We keep losing jobs to shops that laser weld sheet cabinets and frames with filler wire, so I want our own floor-standing six-axis laser welding arm, complete with wobble head, wire feeder and spool holder. Buyers are mid-size fabricators. It has to be middle-priced, and I expect to sell about 200 a year. It should carry 12 kg at the wrist flange and reach 1,468 mm from the column's axis to the wrist centre. The column must turn at least 150 degrees each way. I need at least 150 degrees a second on the three big joints and 270 on the wrist, and it should return to a point within 0.1 mm. All up, with a full spool, stay under 190 kg so customers' forklifts and mezzanines cope. The arm itself is IP54.

It stands on the plinths people already have: four M16 anchors on a 300 mm square. The tool flange is ISO 9409-1-50-4-M6. The head takes a QBH fibre and a C-mount seam camera, and must weave over a 3 mm wide seam. Wire is 1.0 or 1.2 mm on 5 kg S200 spools, fed at up to 15 m/min. The control cabinet exists and runs on three-phase 380 V; laser and chiller stand apart. The operator has to change the protective window without taking the head off. And if the thing ever runs away at full speed, I want to replace something cheap, not a main structural part.

We're a foundry and machine shop. There's money for one small mould and no other hard tooling, and anything over about half a metre has to queue for the gantry mill.

---

**What the numbers ask of the joints**

The reach fixes the proportions. I put the shoulder 200 mm forward of the column's axis and 420 up, make the lower arm 615, and set the wrist centre 625 ahead of the elbow and 190 above it. Stretched out, that gives 200 + 615 + √(625² + 190²) = 1,468 mm. The flange stands another 100 beyond.

J2 has the hardest static load. The payload at full stretch asks 12 × 9.81 × 1.368 = 161 N m. From a 600 N m joint that leaves 439 N m for the arm itself, or 64 kg with its centre 0.7 m out. That is my mass budget beyond the shoulder, and it decides two things: the links beyond J2 are aluminium, and the wire spool doesn't ride on them. A spool holder with full spool is about 9 kg; at the elbow it would cost 9 × 9.81 × 0.615 = 54 N m. So the spool sits on the turret. The feeder does go above the elbow, because it must push the wire and wants a short liner to the head.

Repeatability decides the gearing. At the flange's 1.57 m from J1, 0.1 mm is 0.06 mrad. A planetary head with 3 arc minutes of play would wander 1.4 mm there. I use cycloidal reducers on J1 to J3 and strain wave units on the wrist.

**Where the motors and cables go**

For J1 I weigh a hollow reducer with the motor beside it against a solid one with the motor on the axis. The hollow one gives the cables a straight way up, but needs another gear stage. The solid one lets J1 and J2 share motor and reducer size. I take it and pay in cable routing: the harness lies in a rolling loop round the base's pedestal and rises through a guard tube 124 mm off the axis.

J3's motor could sit at the shoulder and work a parallel link. At the elbow, motor and reducer weigh 6.6 kg and load J2 with 6.6 × 9.81 × 0.615 = 40 N m, which I prefer to a link with four more bearings. The lower arm stands on one side only. A fork would put a second bearing exactly where the harness loop crosses J2, and the reducers have their own angular contact bearings.

J4 and J5 must be hollow for the cables, so their motors stand aside and drive through 5M belts, 20 to 32 teeth. J5's motor moves 217 mm back from the wrist that way. J6 has only 60 mm between the J5 axis and its reducer's seat, and a 60-frame servo is 102 long. It gets a frameless motor with a 14 mm stator on the reducer's own input shaft. A capsule slip ring takes the head's circuits across J6.

| Joint | Motor × ratio, before losses | Rated, N m | Top speed, deg/s |
|---|---|---|---|
| J1 | 6 × 120 = 720 | 600 | 175 |
| J2 | 6 × 121 = 726 | 600 | 174 |
| J3 | 2.4 × 126 = 302 | 245 | 214 |
| J4 | 0.64 × 80 = 51 | 36 | 450 |
| J5 | 0.64 × 81.6 = 52 | 33 | 441 |
| J6 | 0.45 × 51 = 23 | 15 | 706 |

I limit the joints in software to 169, 169, 169, 301, 300 and 700 deg/s. J3 carries 12 × 9.81 × 0.753 = 89 N m of payload and keeps 156 for forearm and feeder. Leaving out the wrist's own weight, J5's 33 N m holds 12 kg up to 280 mm from its axis, and J6's 15 N m up to 127 mm off its own. Every arm motor has a brake; J2's holds 10 × 121 = 1,210 N m.

**Eight castings**

At 200 a year, with no money for dies, the large hollow pieces are sand cast with 1.5 degrees of draft and stock on the main machined faces. Base and turret are ductile iron, since their weight loads neither J2 nor J3. Connector box, lower arm, elbow, forearm, its cover and the wrist are A356, with walls down to 4 mm.

The lower arm is about 800 long, so it goes to the gantry. Both its reducer seats are cut in one set-up, which keeps J2 and J3 parallel. It bolts to J2's output with twelve M10 screws on a 104 mm circle. At about 44 kN each, friction holds 12 × 44 × 0.12 × 52 = 3,300 N m against a peak of 1,500. A bare screw head would press the aluminium with 44,000 / 106 = 415 MPa; a hardened washer of 21 mm brings that to 175. Sand-cast A356-T6 yields at about 165, so the loss of preload has to be calculated.

**A runaway should cost one pin**

I estimate 70 kg m² about J1 with the arm stretched: 30 from the payload, the rest from the arm. At the motor's 3.05 rad/s, past the software limit, that is about 330 J. A rigid stop would put it into a casting. Instead J1 and J2 end on 16 mm pins of 42CrMo4 with a urethane sleeve beyond 18 mm of bare shank. The shank yields at about 16³/6 × 900 / 27 = 23 kN, which caps the force on the lug. With the drive still pushing at its 1,500 N m peak, I expect some 48 degrees of bend at J1, still to be tested. The bent pin is drawn by its M8 thread. J2's pins, 119 mm out, hold 2,700 N m against 1,500 from the drive and up to 600 of weight. That leaves 600 to stop the arm. With an estimated 50 kg m² about J2, or 230 J, it would take 0.38 rad, which is 46 mm at a pin that stands only 38 mm high. J2 needs thicker pins. J3 has two softer 12 mm pins, which are too weak: they yield at 12³/6 × 355 / 19 = 5.4 kN, or 495 N m at 92 mm, and the drive's peak is 612. They must become thicker or harder.

**Head and wire**

The fibre's light is collimated at f 50, turned by a galvanometer mirror and a dichroic, and focused at f 200. A mirror swing of 0.25 degrees moves the beam by 0.5, so the spot moves 200 × tan 0.5° = 1.75 mm each way. The camera looks down through the dichroic. The protective window lies in a drawer held by one M3 screw.

The feed motor gives 340 rpm. Through 20:36 gears and 30 mm rolls, that is 17.8 m/min. Its 1.5 N m becomes 2.7 at the two rolls, or 180 N of pull before losses. Each roll has a groove for 1.0 and one for 1.2 wire and is turned round to change.

The feeder's case is folded sheet. Its two ends are one and the same moulding, and that is where the mould money goes. Apart from the castings, most other pieces are turned, milled or laser-cut. I buy motors, reducers, belts, bearings, seals, connectors, optics and the latch.

**Putting it together and keeping it running**

The base is anchored first, then J1's reducer, turret and motor, then J2 and the lower arm. Elbow and forearm are built on the bench. The forearm is joined to the elbow by eight M4 screws from inside the barrel, before J4's shaft and belt go in. J4's belt is tensioned through a window in its cover, with the shaft in its bearing. The cables part at couplers on the elbow, in the forearm and at the flange, so belts and tool come off without pulling the harness.

**Check against the brief**

- Payload 12 kg: to be tested. The joint ratings cover it within the offsets above, but the mass beyond J2 is still to be weighed.
- Reach 1,468 mm: met.
- Column 150 degrees each way: met, 167.
- Speeds of 150 and 270 deg/s: met, 169 and at least 300.
- Return within 0.1 mm: to be tested.
- Under 190 kg: estimated at 170, to be weighed.
- IP54: to be tested. Slit seals shut the cable ways into connector box, turret, lower arm and forearm; the base's well is open and drained. The feeder is not sealed, and its rear end keeps two open 6.3 mm holes because both ends are alike; these need plugs.
- Anchors: met in size, 18 mm holes on a 300 mm square; whether the plinth bears their pull isn't shown until it is calculated.
- Flange, fibre, camera, spool: met, with four M6 on 50 mm, a QBH receptacle, a 25.4 mm C-mount thread and a 50 mm hub for the 51 mm bore.
- 380 V cabinet: to be tested with the arm; its drives must give the motors a 310 V DC link.
- 3 mm weave: met, 3.5.
- Wire of 1.0 and 1.2 mm: met, a groove for each.
- Wire at 15 m/min: met on gearing, 17.8; pull through the liner to be tested.
- One small mould, little gantry work: met; of the castings, only the lower arm is over half a metre.
- Window change with the head in place: met, one screw.
- Cheap crash repair: to be tested on J1, not met on J2, on J3 or at the wrist. J2 and J3 need stronger pins. The wrist joints have software limits only, which a runaway ignores, so J5 could drive the tool post into the forearm casting. Before release J5 needs a stop with a pin that bends first, which the model still lacks. A pin at the end of J5's present range would come too late: with the tool 105 degrees above the forearm's line and J6 at zero, the camera's plug would already stand some 10 mm inside the forearm. So J5's range and the pin's place have to be worked out together, with the head on and J6 turned, and whether J4 and J6 need a pin too has to be settled.
- Middle price: not costed.

Three places worry me. The spool guard passes J1's stop lug with only 6 mm to spare near the end of travel, so the tolerances between them must be added up. The cables across J2 and J3 twist by roughly 310 degrees a metre against a rating of 360. And the thick pad behind the lower arm's J2 stop lug is hard to feed in the mould, so I want the first castings cut open there.

design.py (build123d, millimetres) builds the pieces and their assembly, and ends with product, the parts list, where each made piece names the folder of its shop programs. Its other words: bodies: what moves as one, the first standing still; joins: how the copies of a body hold; joints: a tree, each at 0 in the pose drawn; stops: copies that meet at the end of a range; couples: gears, screws, belts and cables; followers: pushed along until they touch; springs: their two ends; cables: drawn only; order: each copy with the way it comes from, and how far; show: about six seconds of the product at work; stands: false if it is held, hung or bolted down; mounted: what a wall, door or bench holds; yearly: how many are made in a year; spec: the ratings, loads, sizes and flows of such a product; drives: what moves each axis; tools: tool points with their payload; tolerances: datums, sizes and fits that matter, by piece. Part 1 of 6:

FILE: design.py
"""Six-axis laser welding arm: 12 kg, 1,468 mm reach, with wobble head, wire feeder and spool holder."""

import math
from bisect import bisect
from functools import cache
from itertools import accumulate
from typing import NamedTuple

from build123d import *


# ---------------------------------------------------------------- axes
SHOULDER_OFFSET, SHOULDER_HEIGHT, LOWER_ARM, ELBOW_OFFSET, FOREARM, FLANGE_REACH = 200, 420, 615, 190, 625, 100
WRIST_DROP = 69  # degrees by which J5 stands below the forearm's line
SHOULDER = Pos(-SHOULDER_OFFSET, 0, SHOULDER_HEIGHT)
ELBOW = SHOULDER * Pos(0, 0, LOWER_ARM)
WRIST_CENTRE = ELBOW * Pos(-FOREARM, 0, ELBOW_OFFSET)
WRIST = WRIST_CENTRE * Rot(0, -90 - WRIST_DROP, 0)  # its z is the J6 axis, its y the J5 axis
DRAFT = math.tan(math.radians(1.5))  # on the castings' sides

# ---------------------------------------------------------------- threads and sketch tools
PITCH = {2.5: 0.45, 3: 0.5, 4: 0.7, 5: 0.8, 6: 1, 8: 1.25, 10: 1.5, 12: 1.75}
TAP_DRILL = {2.5: 2.05, 3: 2.5, 4: 3.3, 5: 4.2, 6: 5, 8: 6.8, 10: 8.5, 12: 10.2}
CLEAR = {2.5: 2.9, 3: 3.4, 4: 4.5, 5: 5.5, 6: 6.6, 8: 9, 10: 11, 16: 18}
CAP_HEAD = {2.5: 4.5, 3: 5.5, 4: 7, 5: 8.5, 6: 10, 8: 13, 10: 16}
CUT, KEEP = Mode.SUBTRACT, Mode.INTERSECT


def top(z, x=0, y=0):
    return Plane((x, y, z), (1, 0, 0), (0, 0, 1))


def under(z, x=0, y=0):
    return Plane((x, y, z), (1, 0, 0), (0, 0, -1))


def near(y, x=0, z=0):
    """Looks toward -y; its sketch axes are x and z."""
    return Plane((x, y, z), (1, 0, 0), (0, -1, 0))


def far(y, x=0, z=0):
    """Looks toward +y; its sketch axes are x and -z."""
    return Plane((x, y, z), (1, 0, 0), (0, 1, 0))


def rear(x, y=0, z=0):
    """Looks toward +x; its sketch axes are y and z."""
    return Plane((x, y, z), (0, 1, 0), (1, 0, 0))


def front(x, y=0, z=0):
    """Looks toward -x; its sketch axes are y and -z."""
    return Plane((x, y, z), (0, 1, 0), (-1, 0, 0))


def polar(r, angle):
    return r * math.cos(math.radians(angle)), r * math.sin(math.radians(angle))


def ring(circle, count, start=0.0):
    return tuple(polar(circle / 2, start + 360 * k / count) for k in range(count))


def grid(width, height, x=0.0, y=0.0):
    return tuple((x + i * width / 2, y + j * height / 2) for i, j in ((1, 1), (-1, 1), (-1, -1), (1, -1)))


def flipped(spots):
    """The same places, seen from the other side."""
    return tuple((x, -y) for x, y in spots)


def rect(x0, y0, x1, y1, r=0):
    return [(x0, y0, r), (x1, y0, r), (x1, y1, r), (x0, y1, r)]


def corners(points):
    """For each corner (x, y) or (x, y, radius): where its arc starts, its middle, where it ends."""
    found = []
    for before, here, after in zip([points[-1], *points], points, [*points[1:], points[0]]):
        p, r = Vector(*here[:2]), here[2] if len(here) > 2 else 0
        a, b = (Vector(*before[:2]) - p).normalized(), (Vector(*after[:2]) - p).normalized()
        half = math.radians(a.get_angle(b)) / 2
        found.append((p + a * (r / math.tan(half)), p + (a + b).normalized() * (r / math.sin(half) - r), p + b * (r / math.tan(half))) if r else (p, p, p))
    return found


def outline(points):
    """A face within corners (x, y) or (x, y, radius)."""
    arcs, edges = corners(points), []
    for (start, middle, end), (following, _, _) in zip(arcs, [*arcs[1:], arcs[0]]):
        if (end - start).length > 1e-6:
            edges.append(Edge.make_three_point_arc(start, middle, end))
        if (following - end).length > 1e-6:
            edges.append(Edge.make_line(end, following))
    return Face(Wire(edges))


def disc(d, x=0.0, y=0.0):
    return Face(Wire.make_circle(d / 2, top(0, x, y)))


def slab(plane, shape, a, b, mode=Mode.ADD):
    """Extrudes an outline on a plane from height a to b."""
    face = shape if isinstance(shape, Face) else outline(shape)
    extrude(plane.offset(a) * face, amount=b - a, dir=plane.z_dir, mode=mode)


def obround(x0, y0, x1, y1):
    return rect(x0, y0, x1, y1, min(x1 - x0, y1 - y0) / 2)


def rod(plane, d, a, b, mode=Mode.ADD):
    slab(plane, disc(d), a, b, mode)


def turned(profile, plane=Plane.XY, mode=Mode.ADD):
    """Revolves corners (radius, height) or (radius, height, fillet) about a plane's normal."""
    revolve(plane * (Plane.XZ * outline(profile)), Axis(plane.origin, plane.z_dir), mode=mode)


def blend(plane, *levels, mode=Mode.ADD, ruled=True):
    """Lofts through (height, corners) on a plane."""
    loft([plane.offset(h) * outline(points) for h, points in levels], ruled=ruled, mode=mode)


def grown(points, by):
    """The corners of an anticlockwise outline, moved outward."""
    moved = []
    for before, here, after in zip([points[-1], *points], points, [*points[1:], points[0]]):
        p = Vector(*here[:2])
        a, b = (p - Vector(*before[:2])).normalized(), (Vector(*after[:2]) - p).normalized()
        q = p + Vector(a.Y + b.Y, -a.X - b.X) * (by / (1 + a.dot(b)))
        moved.append((q.X, q.Y, max(here[2] + math.copysign(1, a.cross(b).Z) * by, 0.5) if len(here) > 2 and here[2] else 0))
    return moved


def drafted(plane, points, height, edge=0, mode=Mode.ADD):
    """Raises an outline from a parting plane with draft, and rounds its top edge."""
    with BuildPart() as boss:
        blend(plane, (0, points), (height, grown(points, -abs(height) * DRAFT)))
        if edge:
            fillet(boss.faces().sort_by(Axis(plane.origin, plane.z_dir * height))[-1].edges(), edge)
    add(boss.part, mode=mode)


def eased(profile, by=0.5):
    """An anticlockwise turned profile with its square outside corners chamfered."""
    found = []
    for before, here, after in zip([profile[-1], *profile], profile, [*profile[1:], profile[0]]):
        p = Vector(*here[:2])
        a, b = p - Vector(*before[:2]), Vector(*after[:2]) - p
        square = len(here) == 2 and here[0] > 0 and a.normalized().cross(b.normalized()).Z > 0.99 and min(a.length, b.length) > 2.4 * by
        found += [tuple(p - a.normalized() * by)[:2], tuple(p + b.normalized() * by)[:2]] if square else [here]
    return found


def stepped(outside, inside=(), start=0.0, by=0.5):
    """The profile of a turned piece from its steps (diameter, up to height), outside and inside."""
    walk = lambda steps: [(d / 2, z) for (d, end), (_, begin) in zip(steps, [(0, start), *steps]) for z in (begin, end)]
    return eased(walk(outside) + walk(inside or [(0, outside[-1][1])])[::-1], by)


class Holes(NamedTuple):
    """A pattern of holes in a face. A tapped one is drawn at its major diameter, and drilled three pitches deeper if blind."""

    plane: Plane
    spots: tuple
    d: float
    depth: float
    kind: str = "through"  # through, blind, reamed, flat, tapped, tapped through
    above: float = 0.0  # metal that stands over the face
    fine: float = 0.0  # the pitch of a fine thread

    @property
    def pitch(self):
        return self.fine or PITCH[self.d]

    @property
    def core(self):
        return self.d - self.fine if self.fine else TAP_DRILL[self.d]

    @property
    def drilled(self):
        return self.depth + (3 * self.pitch if self.kind == "tapped" else 0)

    def places(self, lift=0.0):
        return [Location(self.plane) * Pos(x, y, lift) for x, y in self.spots]

    def threads(self):
        return [thread(self.d, self.pitch, p.position, q.position) for p, q in zip(self.places(), self.places(-self.depth))]

    def solids(self):
        r = self.d / 2
        tip = [(self.core / 2, -self.depth), (self.core / 2, -self.drilled)] if self.kind == "tapped" else []
        tool = Solid.revolve(Plane.XZ * outline([(0, self.above), (r, self.above), (r, -self.depth), *tip, (0, -self.drilled)]), 360, Axis.Z)
        return [place * tool for place in self.places()]


class Recess(NamedTuple):
    """A bore (shape: its diameter) or pocket (its corners) below a face; with no depth, the face itself."""

    plane: Plane
    shape: object
    depth: float = 0.0
    above: float = 0.0  # metal that stands over the face
    lead: float = 0.0  # the lead-in chamfer of a bore
    flare: float = 1.0  # that chamfer's width, of its depth

    @property
    def floor(self):
        return self.plane.offset(-self.depth)

    def solids(self):
        if isinstance(self.shape, list):
            return [Solid.extrude(self.floor * outline(self.shape), self.plane.z_dir * (self.depth + self.above))]
        r = self.shape / 2
        mouth = [(r, -self.lead), (r + self.lead * self.flare, 0)] if self.lead else [(r, self.above)]
        return [Location(self.plane) * Solid.revolve(Plane.XZ * outline([(0, -self.depth), (r, -self.depth), *mouth, (0, mouth[-1][1])]), 360, Axis.Z)]


class Gland(NamedTuple):
    """The groove in a face for an O-ring of that bore: it squeezes the cord by a fifth."""

    plane: Plane
    bore: float
    cord: float = 3
    wide: float = 4
    depth: float = 2.4

    @property
    def seat(self):
        return Location(self.plane.offset(-self.depth / 2))

    def solids(self):
        return [Location(self.plane) * Solid.revolve(Plane.XZ * outline(rect(self.bore / 2, -self.depth, self.bore / 2 + self.wide, 0)), 360, Axis.Z)]


def zero_notch(plane, r, angle):
    """A mastering notch in a rim, outward from radius r. A 6 mm gauge key drops into those of two links when their joint stands as drawn"""
    return Recess(Plane(Location(plane) * Rot(0, 0, angle)), obround(r, -3, r + 20, 3), 6, above=1)


def cut(*features):
    """Takes hole patterns and recesses out of the part that is being built."""
    for feature in features:
        add(feature.solids(), mode=CUT)


def thread(d, pitch, start, end, male=False):
    return {"male": male, "d": d, "pitch": pitch, "from": [*start], "to": [*end]}


def round_piece(profile, *features):
    with BuildPart() as piece:
        turned(profile)
        cut(*features)
    return piece.part


def flat_piece(shape, thick, *features):
    with BuildPart() as piece:
        slab(top(0), shape, 0, thick)
        cut(*features)
    return piece.part


def folded(plane, line, thick, radius, a, b):
    """Sheet along a line of corners, its metal on the line's left, with that inside radius at each bend."""
    points = [Vector(*p) for p in line]
    ways = [(q - p).normalized() for p, q in zip(points, points[1:])]
    one, other = [], []
    for p, u, v in zip(points, [ways[0], *ways], [*ways, ways[-1]]):
        turn = u.cross(v).Z
        q = p + Vector(-u.Y - v.Y, u.X + v.X) * (thick / (1 + u.dot(v)))
        one.append((p.X, p.Y, 0 if u is v else radius + thick * (turn > 0)))
        other.append((q.X, q.Y, 0 if u is v else radius + thick * (turn < 0)))
    slab(plane, one + other[::-1], a, b)


ONE = ((0, 0),)


# ---------------------------------------------------------------- sculpted bodies
def section(x, y0, y1, z0, z1, n, mid, slope, side):
    """The outline across X at x: y0 to y1 wide at height mid, z0 to z1 high; n is 2 for an ellipse, 6 for nearly a square."""
    y, half, edges = (y0 + y1) / 2, (y1 - y0) / 2, []
    for high, power in zip((z1 - mid, z0 - mid), n if isinstance(n, tuple) else (n, n)):
        lean = min(slope * abs(high), 0.6 * half)
        turns = [k * math.pi / 200 for k in range(201)]
        rise = [abs(math.sin(t)) ** (2 / power) if 0 < k < 200 else 0 for k, t in enumerate(turns)]
        fine = [(y + (half - lean * r) * math.copysign(abs(math.cos(t)) ** (2 / power), math.cos(t)), mid + high * r) for t, r in zip(turns, rise)]
        run = [0, *accumulate(math.dist(a, b) for a, b in zip(fine, fine[1:]))]
        spots = [(bisect(run, s := run[-1] * k / 16) - 1, s) for k in range(1, 16)]
        inner = [Vector(x, *fine[i]) + (Vector(x, *fine[i + 1]) - Vector(x, *fine[i])) * ((s - run[i]) / (run[i + 1] - run[i])) for i, s in spots]
        ways = [Vector(0, -lean, way * high).normalized() * (run[-1] / 16) for way in (1, -1)]
        edges.append(Edge.make_spline([Vector(x, *fine[0]), *inner, Vector(x, *fine[-1])], ways, parameters=list(range(17)), scale=False))
    return Wire([edges[side < 0], Edge.make_line((x, y0, mid), (x, y1, mid))] if side else edges)


def even(rows):
    """Rows at even steps, on curves that pass through the given ones and never overshoot them."""
    flat = [(*r[:5], *(r[5] if isinstance(r[5], tuple) else (r[5], r[5])), r[6]) for r in rows]
    steps = [math.hypot(b[0] - a[0], max(abs(v - u) for u, v in zip(a[1:5], b[1:5]))) for a, b in zip(flat, flat[1:])]
    rates = [[(v - u) / h for u, v in zip(a, b)] for a, b, h in zip(flat, flat[1:], steps)]
    slopes = [rates[0], *([2 * p * q / (p + q) if p * q > 0 else 0 for p, q in zip(a, b)] for a, b in zip(rates, rates[1:])), rates[-1]]
    out, count = [], min(max(round(sum(steps) / 18), 14), 28)
    for i in range(count):
        s, k = i * sum(steps) / (count - 1), 0
        while k < len(steps) - 1 and s > steps[k]:
            s, k = s - steps[k], k + 1
        t, h = s / steps[k], steps[k]
        r = [(1 + 2 * t) * (1 - t) ** 2 * a + t * (1 - t) ** 2 * h * p + t * t * (3 - 2 * t) * b + t * t * (t - 1) * h * q
             for a, b, p, q in zip(flat[k], flat[k + 1], slopes[k], slopes[k + 1])]
        out.append((*r[:5], (r[5], r[6]), r[7]))
    return out


def body(rows, at, wall=0.0, side=0, past=0.0):
    """A smooth solid along X through rows (x, y0, y1, z0, z1, n, mid). With wall: the room inside it.
    side 1 or -1 gives only what lies above or below mid, carried on by `past` beyond it."""
    rows = even([(r[0], r[1] + wall, r[2] - wall, r[3] + wall, r[4] - wall, r[5], r[6] - side * past) for r in rows])
    return Solid.make_loft([at * section(*r, DRAFT, side) for r in rows])


# ================================================================ standard parts
PLAY = 0.04  # what comes off a pilot or shaft that slips into an H7 bore
SLIP = 0.05  # what a hole that slips over a bought dowel is reamed larger
STOCK = 3  # on the machined faces of castings
BUTTON_HEAD = {3: (5.7, 1.65), 4: (7.6, 2.2), 5: (9.5, 2.75), 6: (10.5, 3.3)}
BEARINGS = {"6805": (25, 37, 7, 28.8), "6806": (30, 42, 7, 33.8), "626": (6, 19, 6, 10.2)}  # bore, outside, width, inner ring


def socket(z, across, deep):
    slab(top(z), list(ring(across / math.cos(math.radians(30)), 6)), -deep, 0, CUT)


@cache
def make_screw(standard, d, length):
    with BuildPart() as screw:
        shank = [(0, -length), (0.39 * d, -length), (d / 2, 0.12 * d - length), (d / 2, 0)]
        if standard == "ISO4762":
            turned([*shank, (CAP_HEAD[d] / 2, 0), (CAP_HEAD[d] / 2, 0.9 * d), (0.45 * CAP_HEAD[d], d), (0, d)])
            socket(d, 0.8 * d, 0.55 * d)
        elif standard == "ISO7380":
            wide, high = BUTTON_HEAD[d]
            turned([*shank, (wide / 2, 0), (wide / 2, 0.2 * high), (0.38 * wide, 0.7 * high), (0.22 * wide, high), (0, high)])
            socket(high, 0.6 * d, 0.55 * high)
        elif standard == "TAPPING":
            turned([(0, -length), (0.1 * d, -length), (d / 2, 0.8 * d - length), (d / 2, 0), (0.95 * d, 0), (0.95 * d, 0.48 * d), (0.65 * d, 0.83 * d),
                    (0, 0.83 * d)])
            socket(0.83 * d, 0.6 * d, 0.4 * d)
        else:
            turned([*shank, (0, 0)])
            if standard in ("ISO4026", "DIN906"):
                socket(0, 0.5 * d, 0.4 * d)
    return screw.part


@cache
def make_lock_nut():
    with BuildPart() as nut:
        slab(top(0), list(ring(11.5, 6)), 0, 5.2)
        turned([(0, 0), (5, 0), (5.8, 0.6), (5.8, 4.6), (5, 5.2), (0, 5.2)], mode=KEEP)
        turned([(0, 5.2), (4.7, 5.2), (4, 7), (0, 7)])
        rod(top(0), 6, 0, 7, CUT)
    return nut.part


@cache
def make_panel_nut():
    with BuildPart() as nut:
        slab(top(0), list(ring(27.7, 6, 30)), 0, 8)
        turned([(0, 0), (12, 0), (13.9, 1.5), (13.9, 6.5), (12, 8), (0, 8)], mode=KEEP)
        rod(top(0), 16, 0, 8, CUT)
    return nut.part


@cache
def make_clinch_nut():
    return round_piece([(2.5, -0.9), (3.2, -0.9), (3.2, 0), (4.35, 0), (4.35, 2), (2.5, 2)])


@cache
def make_rivet(grip):
    """3 mm, as set."""
    head = [(2.62, 0), (2.1, 0.9), (1.2, 1.55), (0, 1.8)]
    return round_piece([*[(r, -grip - z) for r, z in head[::-1]], (1.5, -grip), (1.5, 0), *head])


@cache
def make_ring(bore, outside, width):
    """A washer, spacer, lens (bore 0) or pin."""
    return round_piece(stepped([(outside, width)], [(bore, width)], by=0.3))


def make_inner_ring(size):
    bore, _, width, inner = BEARINGS[size]
    return make_ring(bore, inner, width)


def make_outer_ring(size):
    _, outside, width, inner = BEARINGS[size]
    return round_piece(eased([(inner / 2 + 0.05, 0.3), (outside / 2 - 1.5, 0.3), (outside / 2 - 1.5, 0), (outside / 2, 0), (outside / 2, width),
                              (outside / 2 - 1.5, width), (outside / 2 - 1.5, width - 0.3), (inner / 2 + 0.05, width - 0.3)], 0.3))


@cache
def make_o_ring(bore, cord):
    with BuildPart() as seal:
        Torus((bore + cord) / 2, cord / 2)
    return seal.part


@cache
def make_lip_seal(shaft, outside):
    a, b = shaft / 2, outside / 2
    return round_piece([(a + 2, 0), (b - 0.5, 0), (b, 0.5), (b, 7), (b - 1.8, 7), (b - 1.8, 1.8), (a + 3, 1.8), (a + 2.5, 6), (a + 1, 6), (a - 0.2, 4.6)])


class Stop(NamedTuple):
    """A hard stop, with its seat at z = 0: a pin pressed to the floor of its hole, and a urethane sleeve on its far end, where the lug meets it.
    In a run at full speed the bare shank bends, which limits the force on the castings. The pin is then drawn by its thread and renewed."""

    shank: float
    deep: float
    bare: float
    sleeve_d: float
    sleeve_long: float
    thread: float

    @property
    def high(self):
        return self.bare + self.sleeve_long + 2

    @property
    def profile(self):
        return stepped([(self.shank + 0.04, self.bare), (self.shank + 2, self.high - 2), (self.shank + 4, self.high)], start=-self.deep)

    @property
    def tap(self):
        return Holes(top(self.high), ONE, self.thread, 1.5 * self.thread, "tapped")

    def bores(self, plane, spots):
        return Holes(plane, spots, self.shank, self.deep, "reamed")


MAIN_STOP = Stop(16, 36, 18, 24, 18, 8)
ELBOW_STOP = Stop(12, 30, 12, 20, 14, 6)


@cache
def make_stop_pin():
    return round_piece(MAIN_STOP.profile, MAIN_STOP.tap)


@cache
def make_buffer_pin():
    return round_piece(ELBOW_STOP.profile, ELBOW_STOP.tap)


def make_stop_sleeve(stop):
    return make_ring(stop.shank + 1.5, stop.sleeve_d, stop.sleeve_long)


CLIP_BORE, CLIP_REACH, CLIP_TAB = 34, 27, 2
CLIP_CENTRE = Pos(CLIP_REACH, 0, CLIP_BORE / 2 + CLIP_TAB)


@cache
def make_cable_clip():
    eye = near(0, CLIP_REACH, CLIP_BORE / 2 + CLIP_TAB)
    with BuildPart() as clip:
        rod(eye, CLIP_BORE + 2 * CLIP_TAB - 0.2, -7.5, 7.5)
        slab(top(0), rect(-7, -7.5, CLIP_REACH, 7.5), 0, CLIP_TAB)
        rod(eye, CLIP_BORE, -8, 8, CUT)
        cut(Holes(top(CLIP_TAB), ONE, CLEAR[5], CLIP_TAB))
    return clip.part


@cache
def make_bush(hole, bore, long):
    """A cable bush; its collar bears on z = 0."""
    return round_piece(stepped([(hole + 0.05, 0), (round(1.3 * hole), 1.5)], [(bore, 1.5)], -long, 0.3))


@cache
def make_coupler(d, long, cable, stub=0, stub_long=0, behind=0):
    """A round plug in its socket, whose flange bears on z = 0; the socket's threaded stub and its own cable's entry lie below."""
    under_flange = [(cable + 8, -stub_long)] * bool(behind) + [(stub, 0)]
    steps = [(d, 3), (d - 3, 6), (d, 0.45 * long), (d - 2, 0.8 * long), (cable + 4, long)]
    return round_piece(stepped(under_flange + steps, [(cable + 0.1, long)], -stub_long - behind, 0.3))


COUPLER_THREAD, COUPLER_STUB, COUPLER_BEHIND, COUPLER_LONG, COUPLER_PITCH = 16, 12, 10, 48, 30  # the panel couplers at the elbow and in the forearm


def make_wrist_coupler():
    return make_coupler(20, COUPLER_LONG, 6, COUPLER_THREAD, COUPLER_STUB, COUPLER_BEHIND)


def make_head_coupler():
    return make_coupler(19, COUPLER_LONG, 5, COUPLER_THREAD, COUPLER_STUB, COUPLER_BEHIND)


# ---------------------------------------------------------------- servo motors: flange face at z = 0, shaft toward +z, plugs toward +y
class Servo(NamedTuple):
    name: str
    frame: float
    length: float
    cap: float  # the round encoder cap behind the frame
    pilot: float
    pilot_high: float
    circle: float
    screw: float
    flange: float
    shaft: float
    shaft_long: float
    key: float
    plug: tuple  # z, and y of its mouth
    kilograms: float

    @property
    def spots(self):
        return ring(self.circle, 4, 45)

    @property
    def holes(self):
        """Clearance holes, or tapped ones in the smallest frame."""
        return Holes(top(0), self.spots, 4, self.flange, "tapped through") if self.screw == 4 else Holes(under(-self.flange), self.spots, CLEAR[self.screw],
                self.flange)

    @property
    def key_top(self):
        return self.shaft / 2 + 0.4 * self.key

    def rotor(self, gap=0.0):
        """Encoder disc, brake disc, magnet drum and shaft."""
        d, back = self.shaft + 2 * gap, -self.length
        steps = [(0.4 * self.frame, back + 8), (d - 4, back + 20), (0.66 * self.frame, back + 24), (d, back + 42), (0.52 * self.frame, -self.flange - 8),
                 (d, self.shaft_long + 10 * gap)]
        wide = [k % 2 == 0 for k in range(len(steps))]
        return stepped([(across + 2 * gap * w, z + (gap if w else -gap)) for (across, z), w in zip(steps, wide)], start=back + 5 - gap)


BIG_MOTOR = Servo("AC servo motor 110 frame 1.5 kW 6 N m, 18 N m peak, 3500 rpm, with 24 V brake 10 N m and 17-bit multi-turn absolute encoder", 110, 143, 32,
                  95, 5, 130, 8, 12, 19, 40, 6, (-105, 92), 6.8)
MID_MOTOR = Servo("AC servo motor 70 frame 0.75 kW 2.4 N m, 7.2 N m peak, 4500 rpm, with 24 V brake 3.2 N m and 17-bit multi-turn absolute encoder", 70, 127, 0,
                  60, 2.5, 82, 5, 8, 14, 25, 5, (-66, 44), 2.8)
SMALL_MOTOR = Servo("AC servo motor 60 frame 0.2 kW 0.64 N m, 1.9 N m peak, 6000 rpm, with 24 V brake 1.3 N m and 17-bit multi-turn absolute encoder", 60, 102,
                    0, 50, 3, 70, 4, 8, 14, 25, 5, (-70, 38), 1.3)
ENCODER_PLUG = (-160, 58)  # z, and y of its mouth
MOTOR_SEAM = 1
SHAFT_THREAD = {motor: Holes(top(motor.shaft_long), ONE, d, 16, "tapped") for motor, d in ((BIG_MOTOR, 6), (MID_MOTOR, 5))}


@cache
def make_motor(motor):
    half, notch = motor.frame / 2, motor.spots[0][0] - CAP_HEAD[motor.screw] / 2 - 0.6
    arm = [(half, -notch, 1.5), (half, notch, 1.5), (notch, notch, 4)]
    cross = [(*tuple(Vector(x, y).rotate(Axis.Z, turn))[:2], r) for turn in (0, 90, 180, 270) for x, y, r in arm]
    octagon = [(x, y) for x, y, r in cross if r < 4]
    frame, seams = octagon if motor is SMALL_MOTOR else cross, (10 - motor.length, -motor.flange - 12)  # between rear cover, stator and front shield
    z, mouth = motor.plug
    with BuildPart() as case:
        slab(top(0), rect(-half, -half, half, half, 5), -motor.flange, 0)
        slab(top(0), grown(frame, -MOTOR_SEAM / 2), -motor.length, -motor.flange)
        for a, b in zip((-motor.length, *[seam + MOTOR_SEAM for seam in seams]), (*seams, -motor.flange)):
            slab(top(0), frame, a, b)
        turned(stepped([(motor.pilot - PLAY, motor.pilot_high)]))
        if motor.cap:
            turned([(0, -motor.length - motor.cap), (40, -motor.length - motor.cap, 4), (43, -motor.length), (0, -motor.length)])
            slab(far(0, z=ENCODER_PLUG[0]), rect(-13, -12, 13, 12, 3), 30, ENCODER_PLUG[1])
            slab(far(0, z=z), rect(-20, -20, 20, 20, 5), half, half + 18)
            rod(far(0, z=z), 25, half, mouth)
        else:
            slab(far(0, z=z), rect(-9, -11, 9, 11, 3), half, mouth)
        turned(motor.rotor(0.1), mode=CUT)
        cut(motor.holes)
    return case.part


@cache
def make_motor_shaft(motor):
    with BuildPart() as rotor:
        turned(motor.rotor())
        slab(rear(0), obround(-motor.key / 2, motor.shaft_long * 0.3, motor.key / 2, motor.shaft_long - 1.5), 0, motor.key_top)
        if motor in SHAFT_THREAD:
            cut(SHAFT_THREAD[motor])
    return rotor.part


# ---------------------------------------------------------------- cycloidal reducers: the case's seat at z = 0, the output toward +z
class Cycloid(NamedTuple):
    name: str
    motor: Servo
    flange: float
    thick: float
    pilot: float
    pilot_long: float
    long: float
    output: float
    face: float
    case_circle: float
    case_screw: float
    output_circle: float
    output_screw: float
    output_count: int
    hub: float  # of the input gear, where the lip seal runs
    seal: float
    face_ring: float
    dowel: tuple  # its diameter, and the radius and angle at which it stands in the output
    washer: tuple  # outside and thickness, under the output's screws in aluminium
    gap: float  # from the motor's face to the reducer
    kilograms: float

    @property
    def case_holes(self):
        return Holes(top(self.thick), ring(self.case_circle, 12, 15), CLEAR[self.case_screw], self.thick)

    @property
    def output_holes(self):
        return Holes(top(self.face), ring(self.output_circle, self.output_count), self.output_screw, 20, "tapped")

    @property
    def dowel_hole(self):
        return Holes(top(self.face), (polar(*self.dowel[1:]),), self.dowel[0], self.dowel[0] + 2, "reamed")

    def dowel_seat(self, plane):
        """The hole for that dowel in the link's face."""
        return Holes(plane, flipped(self.dowel_hole.spots), self.dowel[0] + SLIP, self.dowel[0] + 2, "reamed")

    @property
    def seal_at(self):
        return self.motor.pilot_high + 1

    @property
    def o_ring(self):
        return self.pilot - 5, 3  # groove, cord

    @property
    def gland(self):
        """In the output's face: it keeps the grease from the bolt holes."""
        return Gland(top(self.face), self.face_ring)


BIG_CYCLOID = Cycloid("two-stage cycloidal reducer size 60, 121:1, 600 N m, with angular contact main bearings and input gear", BIG_MOTOR, 183, 22, 150, 20, 42,
                      130, 49.5, 168, 8, 104, 10, 12, 36, 52, 76, (6, 57, 75), (21, 3), 45, 8.9)
SMALL_CYCLOID = Cycloid("two-stage cycloidal reducer size 25, 126:1, 245 N m, with angular contact main bearings and input gear", MID_MOTOR, 133, 18, 108, 16,
                        36, 92, 46, 121, 6, 68, 8, 9, 26, 40, 40, (5, 38, 20), (17, 3), 22, 3.8)
GEAR_SCREW_SEAT, GEAR_SEAL = 12, 1  # metal under the screw that draws the input gear onto the motor's shaft, and the bonded seal under its head


def carrier_steps(unit, gap=0.0):
    """The hold flange, the cycloid discs between the two main bearings, and the output flange."""
    return [(unit.output + 2 * gap, -gap), (unit.output + 8 + 2 * gap, unit.thick + gap), (unit.output - PLAY + 2 * gap, unit.long if gap else unit.face)]


@cache
def make_cycloid_case(unit):
    groove, middle = unit.o_ring[0], -unit.pilot_long / 2
    outside = [(unit.pilot - PLAY, middle - 2), (groove, middle + 2), (unit.pilot - PLAY, 0), (unit.flange, unit.thick), (unit.pilot, unit.long)]
    return round_piece(stepped(outside, carrier_steps(unit, 0.05), -unit.pilot_long), unit.case_holes)


@cache
def make_cycloid_output(unit):
    return round_piece(stepped(carrier_steps(unit), [(unit.hub + 2, unit.face)], 2 - unit.pilot_long), unit.output_holes, unit.dowel_hole, unit.gland)


def make_output_dowel(unit):
    """A diamond pin: the pilot centres the link, so the pin's head is relieved toward and away from the axis and only clocks it."""
    d, _, angle = unit.dowel
    relief = [(d / 6, d / 2), (d / 2 - 0.5, 0), (d / 6, -d / 2), (d, -d / 2), (d, d / 2)]
    with BuildPart() as pin:
        add(make_ring(0, d, unit.dowel_hole.depth + d))
        for turn in (angle, angle + 180):
            slab(top(unit.dowel_hole.depth).rotated((0, 0, turn)), relief, 0, d, CUT)
    return pin.part


def make_output_washer(unit):
    return make_ring(1.05 * unit.output_screw, *unit.washer)


@cache
def make_input_gear(unit):
    """About the motor's face."""
    # its teeth, like the reducer's, are left plain
    motor, end = unit.motor, unit.gap + 52
    screw = SHAFT_THREAD[motor].d
    inside = [(motor.shaft + 0.01, motor.shaft_long), (CLEAR[screw], motor.shaft_long + GEAR_SCREW_SEAT), (CAP_HEAD[screw] + 1, end)]
    with BuildPart() as gear:
        turned(stepped([(unit.hub, motor.shaft_long + GEAR_SCREW_SEAT), (unit.hub - 10, end - 14), (unit.hub - 1, end)], inside, unit.seal_at))
        slab(top(0), rect(0, -motor.key / 2 - 0.01, motor.key_top + 0.2, motor.key / 2 + 0.01), 0, motor.shaft_long, CUT)
    return gear.part


# ---------------------------------------------------------------- strain wave units: the flexspline's flange at z = 0, the circular spline toward +z
class Wave(NamedTuple):
    name: str
    flange: float
    thick: float
    spline: float
    face: float
    generator: float
    flange_circle: float
    spline_circle: float
    screw: float
    shaft: float
    bore: float
    ends: tuple  # of the hollow input shaft
    neck: float  # of that shaft where it leaves the flexspline
    kilograms: float

    @property
    def floor(self):
        return J6_MOTOR_TAPS.depth if self is WAVE_17 else 4

    @property
    def flange_holes(self):
        return Holes(top(self.thick), ring(self.flange_circle, 8, 22.5), CLEAR[self.screw], self.thick)

    @property
    def spline_holes(self):
        return Holes(top(self.face), ring(self.spline_circle, 8, 22.5), self.screw, 10, "tapped")


WAVE_25 = Wave("hollow strain wave gear unit size 25, 50:1, with crossed roller bearing, sealed", 110, 26, 85, 44, 62, 100, 74, 4, 30, 23, (1, 68), 30, 1.5)
WAVE_20 = Wave("hollow strain wave gear unit size 20, 50:1, with crossed roller bearing and a locating input bearing in the circular spline, sealed", 90, 20, 70,
               34, 50, 80, 61, 4, 30, 23, (-29, 33), 33, 1.0)
WAVE_17 = Wave("hollow strain wave gear unit size 17, 50:1, with crossed roller bearing and two input bearings, sealed", 78, 19, 60, 30, 42, 70, 52, 3, 15, 11,
               (-44, 29), 18, 0.7)
J6_PILOT, J6_MOTOR_TAPS = (50, 1.5), Holes(under(0), ring(55.5, 4, 45), 3, 6, "tapped through")  # the size 17 unit carries its motor
DOG_WIDE, DOG_LONG, SOCKET_LONG = 6, 5, 15  # the size 25 input is driven by two dogs
# The other two inputs end in two flats. Their necks are shoulders: for J5's bearing, and for the rings that J6's nut clamps.
FLAT_DEEP, FLATS_LONG, NECK_OUT, J6_NUT_THICK = 0.5, 20, {WAVE_20: 0.5, WAVE_17: 3}, 2.5


@cache
def make_flexspline(unit):
    race, cup, shaft = unit.spline / 2 + 0.05, unit.generator / 2, unit.neck / 2 + 0.05
    rim, pilot = (unit.flange - PLAY) / 2, (J6_PILOT[0] - PLAY) / 2
    middle, boss = unit.thick / 2 + 2, [(shaft, -J6_PILOT[1]), (pilot, -J6_PILOT[1]), (pilot, 0)] if unit is WAVE_17 else [(shaft, 0)]
    profile = [*boss, (rim, 0), (rim, unit.thick), (race, unit.thick), (race, middle + 3), (race + 2, middle), (race, middle - 3), (race, unit.floor),
               (cup + 1, unit.floor), (cup + 1, unit.face - 5), (cup + 0.1, unit.face - 5), (cup + 0.1, unit.floor), (shaft, unit.floor)]
    return round_piece(eased(profile), unit.flange_holes, *[J6_MOTOR_TAPS] * (unit is WAVE_17))


@cache
def make_circular_spline(unit):
    race, teeth, shaft, middle = (unit.spline - PLAY) / 2, unit.generator / 2 + 1.1, unit.shaft / 2 + 0.05, unit.thick / 2 + 2
    profile = [(teeth, unit.floor + 0.5), (race, unit.floor + 0.5), (race, middle - 3), (race + 2, middle), (race, middle + 3), (race, unit.face), (shaft, unit.face),
               (shaft, unit.face - 4), (teeth, unit.face - 4)]
    return round_piece(eased(profile), unit.spline_holes)


@cache
def make_wave_generator(unit):
    start, end = unit.ends
    with BuildPart() as generator:
        steps = [(unit.neck - 0.02, unit.floor + 0.05), (unit.shaft + 5, unit.face - 15), (unit.generator, unit.face - 7), (unit.shaft + 5, unit.face - 4.05),
                 (unit.shaft - 0.02, end)]
        if unit is WAVE_20:
            steps = [(unit.shaft - 0.02, -NECK_OUT[unit] - BEARINGS["6806"][2]), (unit.shaft + 0.01, -NECK_OUT[unit]), *steps]
        elif unit is WAVE_17:
            steps = [(unit.shaft - 0.02, -NECK_OUT[unit]), *steps]
        turned(stepped(steps, [(unit.bore, end)], start))
        if unit is WAVE_25:
            for x in (-19, 14):
                slab(top(end - SOCKET_LONG), rect(x, -DOG_WIDE / 2, x + 5, DOG_WIDE / 2), -2, DOG_LONG - 1)
        else:
            for turn in (0, -90):
                slab(top(start).rotated((0, 0, turn)), rect(unit.shaft / 2 - FLAT_DEEP, -6, unit.shaft, 6), 0, FLATS_LONG, CUT)
    return generator.part


# ================================================================ base: sand-cast ductile iron
ANCHOR_SQUARE, FOOT_LOBE, FOOT_THICK, FOOT_WAIST = 300, 35, 20, 175
DRUM_FOOT_R, DRUM_TOP_R, DRUM_TOP, DRUM_WALL = 168, 164, 226, 7
PEDESTAL_R, PEDESTAL_TOP, FLOOR_UNDER, FLOOR_TOP = 96, 200.5, 38, 46
RIBS, RIB_THICK, RIB = 8, 10, [(68, 6, 4), (200, 6), (200, FLOOR_TOP - 4), (PEDESTAL_R - 4, FLOOR_TOP - 4), (PEDESTAL_R - 4, 130), (PEDESTAL_R - 7, 130)]  # they tie the pedestal to drum and feet
BOX_FACE, BOX_HALF, BOX_TOP = 172, 110, 168
STOP_ANGLE, STOP_R, STOP_LUG_UNDER, STOP_LUG_TOP, ZERO_MARK = 105, 182, 158, 208, (-165, 0)  # the lugs that line up at zero
EARTH_BOSS, EARTH_BOSS_TOP = (-112, 164), 36
BASE_SOLE = Recess(under(0), rect(-200, -200, 200, 200), above=STOCK)
SOLE_RELIEFS = Recess(under(0), rect(-200, -65, 200, 65), 4), Recess(under(0), rect(-65, -200, 65, 200), 4)  # it stands on its four corners
ANCHOR_SEATS = Holes(top(FOOT_THICK), grid(ANCHOR_SQUARE, ANCHOR_SQUARE), 34, 2, "flat")
ANCHOR_HOLES = Holes(top(FOOT_THICK - 2), ANCHOR_SEATS.spots, CLEAR[16], FOOT_THICK - 2)
FLOOR_DOWELS = Holes(top(FOOT_THICK), ((-168, -122), (168, 122)), 10, FOOT_THICK, "reamed")
JACK_TAPS = Holes(under(0), flipped([(-122, -168), (122, -168), (122, 168), (-168, 122)]), 10, FOOT_THICK, "tapped through")  # for levelling screws
EARTH_BOSS_TAP = Holes(top(EARTH_BOSS_TOP), (EARTH_BOSS,), 8, 14, "tapped")  # for the cell's earth strap
BASE_DRAINS = Holes(under(FLOOR_UNDER), ring(260, 4, 70), 8, FLOOR_TOP - FLOOR_UNDER)
PEDESTAL_FACE = Recess(top(PEDESTAL_TOP), 2 * PEDESTAL_R + 8, above=STOCK)
PEDESTAL_BORE = Recess(top(PEDESTAL_TOP), BIG_CYCLOID.pilot, BIG_CYCLOID.pilot_long + 2, lead=1)
PEDESTAL_TAPS = Holes(top(PEDESTAL_TOP), BIG_CYCLOID.case_holes.spots, 8, 16, "tapped")
J1_DRAIN = Holes(PEDESTAL_BORE.floor, ((0, 55),), 8, 10.5, "tapped through", fine=1)  # a hose leads the old grease under the floor to a plug in the far wall
DRAIN_OUTLET = Holes(far(BOX_HALF + 4), ((138, -29),), 8, 13, "tapped through", fine=1)
BASE_EARTH = Holes(rear(PEDESTAL_R), ((0, 136),), 5, 8.5, "tapped through")
STOP_SEAT = Holes(top(STOP_LUG_TOP - 2), (polar(STOP_R, STOP_ANGLE),), MAIN_STOP.sleeve_d + 1, 0, "flat", above=2.5)
STOP_BORE = MAIN_STOP.bores(STOP_SEAT.plane, STOP_SEAT.spots)
BASE_NOTCH = zero_notch(top(DRUM_TOP), 151, 90)
BASE_CLIP_ANGLE = 35
BASE_CLIP_TAP = Holes(under(FLOOR_UNDER), flipped([polar(109, BASE_CLIP_ANGLE)]), 5, FLOOR_TOP - FLOOR_UNDER, "tapped through")
BOX_PAD = Recess(rear(BOX_FACE), rect(-BOX_HALF - 6, FOOT_THICK + 2, BOX_HALF + 6, BOX_TOP + 14), above=STOCK)
BOX_WINDOW = rect(-70, 56, 70, 146, 14)
BOX_CELLAR = [(104, -BOX_HALF + 9), (BOX_FACE - 19, -BOX_HALF + 9, 8), (BOX_FACE - 19, BOX_HALF - 9, 8), (104, BOX_HALF - 9)]  # hollows the block behind the box
BOX_TAPS = Holes(rear(BOX_FACE), grid(172, 56, 0, 98), 6, 14, "tapped")
LINER_THICK = 2  # the harness's loop rolls on it
LINER_HOLES = [Holes(top(LINER_THICK), flipped(holes.spots), d, LINER_THICK) for holes, d in ((BASE_DRAINS, 12), (BASE_CLIP_TAP, CLEAR[5]))]


def foot_outline():
    tip, lobe = ANCHOR_SQUARE / 2 + FOOT_LOBE, ANCHOR_SQUARE / 2 - FOOT_LOBE - 6
    side = [(tip, -tip, FOOT_LOBE + 9), (tip, -lobe, 60), (FOOT_WAIST, -lobe + 45, 60), (FOOT_WAIST, lobe - 45, 60), (tip, lobe, 60)]
    return [(*tuple(Vector(x, y).rotate(Axis.Z, turn))[:2], r) for turn in (0, 90, 180, 270) for x, y, r in side]


@cache
def base_casting():
    """The outside as cast, and its cored rooms."""
    with BuildPart() as skin:
        drafted(top(-STOCK), foot_outline(), FOOT_THICK + STOCK, edge=4)
        turned([(0, 10), (DRUM_FOOT_R + 4.6, 10), (DRUM_FOOT_R + 4.4, FOOT_THICK + 0.5), (DRUM_FOOT_R, FOOT_THICK + 4, 6), (DRUM_TOP_R, DRUM_TOP, 2),
                (0, DRUM_TOP)])
        drafted(top(10), rect(60, -BOX_HALF - 4, BOX_FACE + 9, BOX_HALF + 4, 12), BOX_TOP - 10, edge=5)
        slab(rear(BOX_FACE + STOCK), rect(-BOX_HALF - 9, FOOT_THICK + 2, BOX_HALF + 9, BOX_TOP + 5), 0, 20, CUT)
        drafted(top(STOP_LUG_UNDER).rotated((0, 0, STOP_ANGLE)), rect(150, -21, STOP_R + 17, 21, 14), STOP_LUG_TOP - STOP_LUG_UNDER, edge=1)
        drafted(top(10, *EARTH_BOSS), rect(-15, -13, 15, 13, 5), EARTH_BOSS_TOP - 10, edge=2)
        turned([(0, 204), (8, 204, 6), (8, DRUM_TOP - 1, 2), (0, DRUM_TOP - 1)], top(0, *ZERO_MARK))
    with BuildPart() as well:
        seat = PEDESTAL_TOP + STOCK
        turned([(PEDESTAL_R, FLOOR_TOP, 5), (DRUM_FOOT_R - DRUM_WALL, FLOOR_TOP, 5), (DRUM_TOP_R - DRUM_WALL, DRUM_TOP + 2), (0, DRUM_TOP + 2), (0, seat - 22),
                (72, seat - 22, 3), (72, seat), (PEDESTAL_R, seat, 2)])
        slab(top(0), BOX_CELLAR, FLOOR_TOP + 2, BOX_TOP - 9)
        slab(rear(BOX_FACE), BOX_WINDOW, -25, 10)
    with BuildPart() as hollow:
        turned([(0, -STOCK - 2), (157, -STOCK - 2), (156, FLOOR_UNDER, 4), (PEDESTAL_R - 8, FLOOR_UNDER, 5), (PEDESTAL_R - 8, 168, 12), (0, 168)])
        slab(top(0), BOX_CELLAR, -STOCK - 2, FLOOR_UNDER)
        for k in range(RIBS):
            slab(near(0).rotated((0, 0, 360 * k / RIBS)), RIB, -RIB_THICK / 2, RIB_THICK / 2, CUT)
    return skin.part, well.part, hollow.part


def cast_piece(casting, *features):
    skin, *rooms = casting
    with BuildPart() as piece:
        add(skin)
        for room in rooms:
            add(room, mode=CUT)
        cut(*features)
    return piece.part


def make_base():
    foot = BASE_SOLE, *SOLE_RELIEFS, ANCHOR_SEATS, ANCHOR_HOLES, FLOOR_DOWELS, JACK_TAPS, EARTH_BOSS_TAP
    return cast_piece(base_casting(), *foot, BOX_PAD, PEDESTAL_FACE, PEDESTAL_BORE, BASE_DRAINS, PEDESTAL_TAPS, J1_DRAIN, DRAIN_OUTLET, BASE_EARTH, STOP_SEAT,
                      STOP_BORE, BASE_NOTCH, BASE_CLIP_TAP, BOX_TAPS)


def make_floor_liner():
    return flat_piece(disc(2 * DRUM_TOP_R - 19), LINER_THICK, Recess(top(LINER_THICK), 2 * PEDESTAL_R + 12, LINER_THICK), *LINER_HOLES)


# ================================================================ connector box: sand-cast aluminium (x from the base's pad)
BOX_SLANT, BOX_WALL, BOX_FLANGE, PLATE_THICK = 11, 5, 6, 4
BOX_MOUTH = Plane((110, 0, 98), (0, 1, 0), Vector(1, 0, 0).rotate(Axis.Y, -BOX_SLANT))
BOX_LEVELS = [(-STOCK, rect(-BOX_HALF, 24, BOX_HALF, 165, 12)), (50, rect(-BOX_HALF + 1, 25, BOX_HALF - 1, 159, 12)),
              (128, rect(-BOX_HALF + 3, 47, BOX_HALF - 3, 148, 12))]
BOX_SOLE = Recess(front(0), rect(-120, -175, 120, -14), above=STOCK)
BOX_RIM = Recess(BOX_MOUTH, rect(-120, -70, 120, 70), above=STOCK)
BOX_SEATS = Holes(rear(BOX_FLANGE + 1.5), BOX_TAPS.spots, 12, 1.5, "flat")
BOX_HOLES = Holes(rear(BOX_FLANGE), BOX_TAPS.spots, CLEAR[6], BOX_FLANGE)
PLATE_TAPS = Holes(BOX_MOUTH, (*grid(188, 88), (0, 44), (0, -44)), 4, 7, "tapped through")


@cache
def connector_box_casting():
    with BuildPart() as skin:
        blend(rear(0), *BOX_LEVELS)
        slab(BOX_MOUTH, rect(-130, -90, 130, 90), STOCK, 60, CUT)
    with BuildPart() as room:
        blend(rear(0), *[(max(h, BOX_FLANGE + 1.5), grown(points, -BOX_WALL)) for h, points in BOX_LEVELS])
        slab(BOX_MOUTH, rect(-130, -90, 130, 90), -7, 60, CUT)
        slab(BOX_MOUTH, rect(-97, -38, 97, 38, 8), -20, STOCK + 2)
        slab(BOX_MOUTH, rect(38, -45, 85, 45, 5), -9, STOCK + 2)  # clears the power connector's screws
        slab(rear(0), BOX_WINDOW, -STOCK - 2, 12)
    return skin.part, room.part


def make_connector_box():
    return cast_piece(connector_box_casting(), BOX_SOLE, BOX_RIM, BOX_SEATS, BOX_HOLES, PLATE_TAPS)


ENTRY_THICK, ENTRY_AT, SEAL_HOLE = 2, (-10, 90), 42  # the plate that shuts the box off from the base's drained well


def make_entry_plate():
    return flat_piece(grown(BOX_LEVELS[0][1], -0.5), ENTRY_THICK, Holes(top(ENTRY_THICK), BOX_TAPS.spots, CLEAR[6], ENTRY_THICK),
                      Recess(top(ENTRY_THICK, *ENTRY_AT), SEAL_HOLE, ENTRY_THICK))


# ================================================================ turret: sand-cast ductile iron
TURRET_UNDER, TURRET_RIM, DECK, DECK_R, DECK_UNDER = 229, 255, 283, 160, 272
# The skirt's inside follows the step of its outside, so its wall is even up to the deck that feeds it
SKIRT_INSIDE = [(DECK_R - 4, TURRET_UNDER - 2), (DECK_R - 6.5, TURRET_RIM - 5, 6), (DECK_R - 11, TURRET_RIM + 2, 6), (DECK_R - 11.5, DECK_UNDER, 6)]

J1_FACE = PEDESTAL_TOP + BIG_CYCLOID.face
J1_MOTOR_FACE = J1_FACE + BIG_CYCLOID.gap
J2_MOUTH, J2_SEAT, J2_SKIRT, J2_WALL = -89, 18, 60.5, 22
J2_MOTOR_FACE, J2_FACE = J2_SEAT - BIG_CYCLOID.pilot_long - BIG_CYCLOID.gap, J2_SEAT + BIG_CYCLOID.face
J2_AT = (-SHOULDER_OFFSET, SHOULDER_HEIGHT)
BACK = [(-225, 533, 20), (-225, 330, 20), (-158, 292, 30), (-150, 256, 18), (88, 256, 18), (52, 345, 200), (-25, 455, 260), (-135, 528, 170)]  # sweeps from the barrel down to the deck
BACK_NEAR, BACK_FAR = -88, 24
BAY = [(-70, -72, 14), (140, -72), (140, 60), (-70, 60)]  # the J1 motor's room
BACK_POCKET = [(-104, 298, 12), (46, 298, 8), (26, 340, 170), (-40, 432, 200), (-92, 468, 8), (-84, 385, 110)]
BACK_ROOM = [(-132, 262), (-84, 262), (-78, 290, 20), (-78, 385, 4.5), (-88, 385, 4.5), (-101, 362, 60), (-132, 328, 8), (-154, 314, 4), (-145, 286, 4),
             (-132, 286, 3)]
BARREL_RELIEF = [(-125, 325), (-78, 325), (-78, 405, 6), (-104, 405, 6), (-114, 368, 60), (-141, 342, 8)]  # thins the metal where barrel and back meet
J1_LUG = polar(STOP_R, STOP_ANGLE + 180)  # meets the base's stop pin
J2_STOP_R, J2_STOP_FACE, J2_STOP_ANGLES = 119, 26, (-4, -76)
J2_STOPS = tuple(polar(J2_STOP_R, angle) for angle in J2_STOP_ANGLES)
GUARD_TUBE_AT, GUARD_TUBE_D, BRACKET_PAD = polar(124, 50), 42, 292  # the harness comes up behind the J1 motor
EYE_BOSS, EYE_BOSS_TOP = (-176, 0), 540

TURRET_SOLE = Recess(under(J1_FACE - 3), 160, above=STOCK)
TURRET_PILOT = Recess(TURRET_SOLE.plane, BIG_CYCLOID.output, 3, lead=0.5)
MOTOR_PLATE_HALF, DECK_SEAT_HALF = 60, 61
DECK_SEAT = Recess(top(DECK), rect(-DECK_SEAT_HALF, -DECK_SEAT_HALF, DECK_SEAT_HALF, DECK_SEAT_HALF, 20), above=5)
DECK_BORE = Recess(top(DECK), 70, DECK - J1_FACE, lead=0.5)
J1_OUTPUT_SEATS = Holes(top(DECK), BIG_CYCLOID.output_holes.spots, 17.5, 13, "flat")
J1_OUTPUT_HOLES = Holes(top(DECK - 13), J1_OUTPUT_SEATS.spots, CLEAR[10], DECK - 13 - J1_FACE)
J1_MOTOR_TAPS = Holes(top(DECK), BIG_MOTOR.spots, 8, 14, "tapped")
J1_DOWEL_SEAT, SKIRT_NOTCH = BIG_CYCLOID.dowel_seat(TURRET_PILOT.floor), zero_notch(under(TURRET_UNDER), 151, -90)
EYE_TAP = Holes(top(EYE_BOSS_TOP), (EYE_BOSS,), 10, 16, "tapped")  # for a lifting eye
GUARD_TUBE_SEAT = Recess(top(DECK - 2, *GUARD_TUBE_AT), GUARD_TUBE_D + 10, above=5)
GUARD_TUBE_BORE = Recess(GUARD_TUBE_SEAT.plane, GUARD_TUBE_D, DECK - 2 - DECK_UNDER, lead=0.5)
GUARD_TUBE_CATCH = Recess(under(DECK_UNDER + 1.5, *GUARD_TUBE_AT), GUARD_TUBE_D + 4, above=4)
DECK_CLIP_SEAT = Recess(top(DECK - 2), rect(-42, 112, -18, 172, 10.5), above=5)
DECK_CLIP_TAP = Holes(DECK_CLIP_SEAT.plane, ((-30, 124),), 5, DECK - 2 - DECK_UNDER, "tapped through")
BRACKET_SEAT = Recess(top(BRACKET_PAD), rect(-30, -190, 100, -94, 20), above=5)
BRACKET_TAPS = Holes(BRACKET_SEAT.plane, ((12, -108), (50, -108), (31, -134)), 8, BRACKET_PAD - DECK_UNDER, "tapped through")
TURRET_DRAINS = Holes(under(DECK_UNDER), flipped([polar(130, angle) for angle in (-25, 15, 78, 130)]), 8, 14)  # they also hold it on the table
GREASE_LINE = rear(0, 0, 264).rotated((0, 0, 15))  # above the skirt's step, between two of the output's screws
GREASE_SKIRT_HOLE = Holes(GREASE_LINE.offset(DRUM_TOP_R + 2), ONE, 9, 19)
J1_GREASE = Holes(GREASE_LINE.offset(74), ONE, 8, 11, "tapped", above=1, fine=1)
J1_GREASE_WAY = Holes(J1_GREASE.plane, ONE, J1_GREASE.core, 40)
J2_MOTOR_SEAT = Recess(near(J2_MOTOR_FACE, *J2_AT), 166, above=STOCK)
J2_MOTOR_PILOT = Recess(J2_MOTOR_SEAT.plane, BIG_MOTOR.pilot, BIG_CYCLOID.seal_at, lead=0.5)
J2_SEAL_BORE = Recess(J2_MOTOR_PILOT.floor, BIG_CYCLOID.seal, 8, lead=0.5)
J2_GEAR_HOLE = Recess(J2_SEAL_BORE.floor, BIG_CYCLOID.hub + 8, J2_WALL - 14)
J2_MOTOR_TAPS = Holes(J2_MOTOR_SEAT.plane, BIG_MOTOR.spots, 8, 14, "tapped")
J2_GREASE = Holes(J2_MOTOR_SEAT.plane, ((0, 68), (0, -68)), 8, J2_WALL, "tapped through", fine=1)
J2_CABLE_HOLE = Holes(near(-80), ((-45, 318),), 30, 11, "flat")  # it runs out through the bay's round corner
J2_CASE_SEAT = Recess(far(J2_SEAT, *J2_AT), BIG_CYCLOID.flange + 3, above=STOCK)
J2_CASE_BORE = Recess(J2_CASE_SEAT.plane, BIG_CYCLOID.pilot, 26, lead=1)
J2_CASE_TAPS = Holes(J2_CASE_SEAT.plane, BIG_CYCLOID.case_holes.spots, 8, 16, "tapped")
J2_STOP_SEATS = Holes(far(J2_STOP_FACE, *J2_AT), flipped(J2_STOPS), MAIN_STOP.sleeve_d + 1, 0, "flat", above=1)
J2_STOP_BORES = MAIN_STOP.bores(J2_STOP_SEATS.plane, J2_STOP_SEATS.spots)
J2_NOTCH = zero_notch(far(J2_SKIRT, *J2_AT), 92, 135)


@cache
def turret_casting():
    """The outside as cast, and its cored rooms."""
    j2 = far(0, *J2_AT)
    with BuildPart() as skin:
        drafted(near(0), BACK, -BACK_NEAR, edge=14)
        drafted(near(0), BACK, -BACK_FAR, edge=8)
        slab(top(0), BAY, DECK - 5, 600, CUT)
        blend(near(0), (80, BACK_POCKET), (92, grown(BACK_POCKET, 3)), mode=CUT)
        turned([(0, J2_MOUTH), (101, J2_MOUTH, 6), (113, -55, 90), (116.5, 0), (115.5, 14, 4), (106, 17, 2), (105, J2_SKIRT, 2), (0, J2_SKIRT)], j2)
        turned([(0, TURRET_UNDER), (DRUM_TOP_R + 1, TURRET_UNDER, 2), (DRUM_TOP_R + 1, TURRET_RIM, 4), (DECK_R, TURRET_RIM + 4, 4), (DECK_R - 1, DECK - 1, 6),
                (0, DECK + 5)])
        turned([(0, 249), (8, 249, 6), (8, 272, 6), (0, 272)], top(0, *ZERO_MARK))
        drafted(near(-80), rect(-4, DECK - 12, 66, BRACKET_PAD + 4, 4), 66, edge=3)
        drafted(near(-146, J1_LUG[0], 0), rect(-16, TURRET_UNDER + 1, 16, TURRET_RIM - 3, 4), 44, edge=3)
        for angle in J2_STOP_ANGLES:
            for height in (-J2_STOP_FACE - 1, 20):
                drafted(near(0, *J2_AT).rotated((0, -angle, 0)), [(98, -18), (J2_STOP_R + 14, -18, 13), (J2_STOP_R + 14, 18, 13), (98, 18)], height)
        turned([(0, 525), (12.5, 525), (12, EYE_BOSS_TOP, 1.5), (0, EYE_BOSS_TOP)], top(0, *EYE_BOSS))
    with BuildPart() as pan:
        turned([(0, TURRET_UNDER - 2), *SKIRT_INSIDE, (74.5, DECK_UNDER, 6), (73, J1_FACE - 6, 2),
                (32, J1_FACE - 6), (32, DECK + 8), (0, DECK + 8)])
        slab(near(0), BACK_ROOM, 8 - BACK_FAR, -BAY[0][1])
        slab(near(0), BARREL_RELIEF, 10 - J2_MOTOR_FACE - J2_WALL, -BAY[0][1])
    with BuildPart() as gear_room:
        wall, seat = J2_MOTOR_FACE + J2_WALL, J2_SEAT + STOCK
        turned([(0, J2_MOUTH - 2), (88, J2_MOUTH - 2), (87, J2_MOTOR_FACE - STOCK, 3), (19, J2_MOTOR_FACE - STOCK), (19, wall), (104, wall, 6),
                (104, J2_SEAT - 26, 6), (72, J2_SEAT - 26), (72, seat), (95.5, seat, 2), (96, J2_SKIRT + 2), (0, J2_SKIRT + 2)], j2)
    return skin.part, pan.part, gear_room.part


def make_turret():
    j1 = TURRET_SOLE, TURRET_PILOT, DECK_SEAT, DECK_BORE, J1_OUTPUT_SEATS, J1_OUTPUT_HOLES, J1_MOTOR_TAPS, GREASE_SKIRT_HOLE, J1_GREASE_WAY, J1_GREASE
    deck = GUARD_TUBE_SEAT, GUARD_TUBE_BORE, GUARD_TUBE_CATCH, DECK_CLIP_SEAT, DECK_CLIP_TAP, BRACKET_SEAT, BRACKET_TAPS, TURRET_DRAINS, J2_CABLE_HOLE
    j2 = J2_MOTOR_SEAT, J2_MOTOR_PILOT, J2_SEAL_BORE, J2_GEAR_HOLE, J2_MOTOR_TAPS, J2_GREASE, J2_CASE_SEAT, J2_CASE_BORE, J2_CASE_TAPS, J2_STOP_SEATS, J2_STOP_BORES
    return cast_piece(turret_casting(), *j1, J1_DOWEL_SEAT, SKIRT_NOTCH, *deck, *j2, J2_NOTCH, EYE_TAP)


# ================================================================ lower arm: sand-cast aluminium, about the J2 axis
J3_MOUTH, J3_SEAT, J3_SKIRT = -88, -7, 15
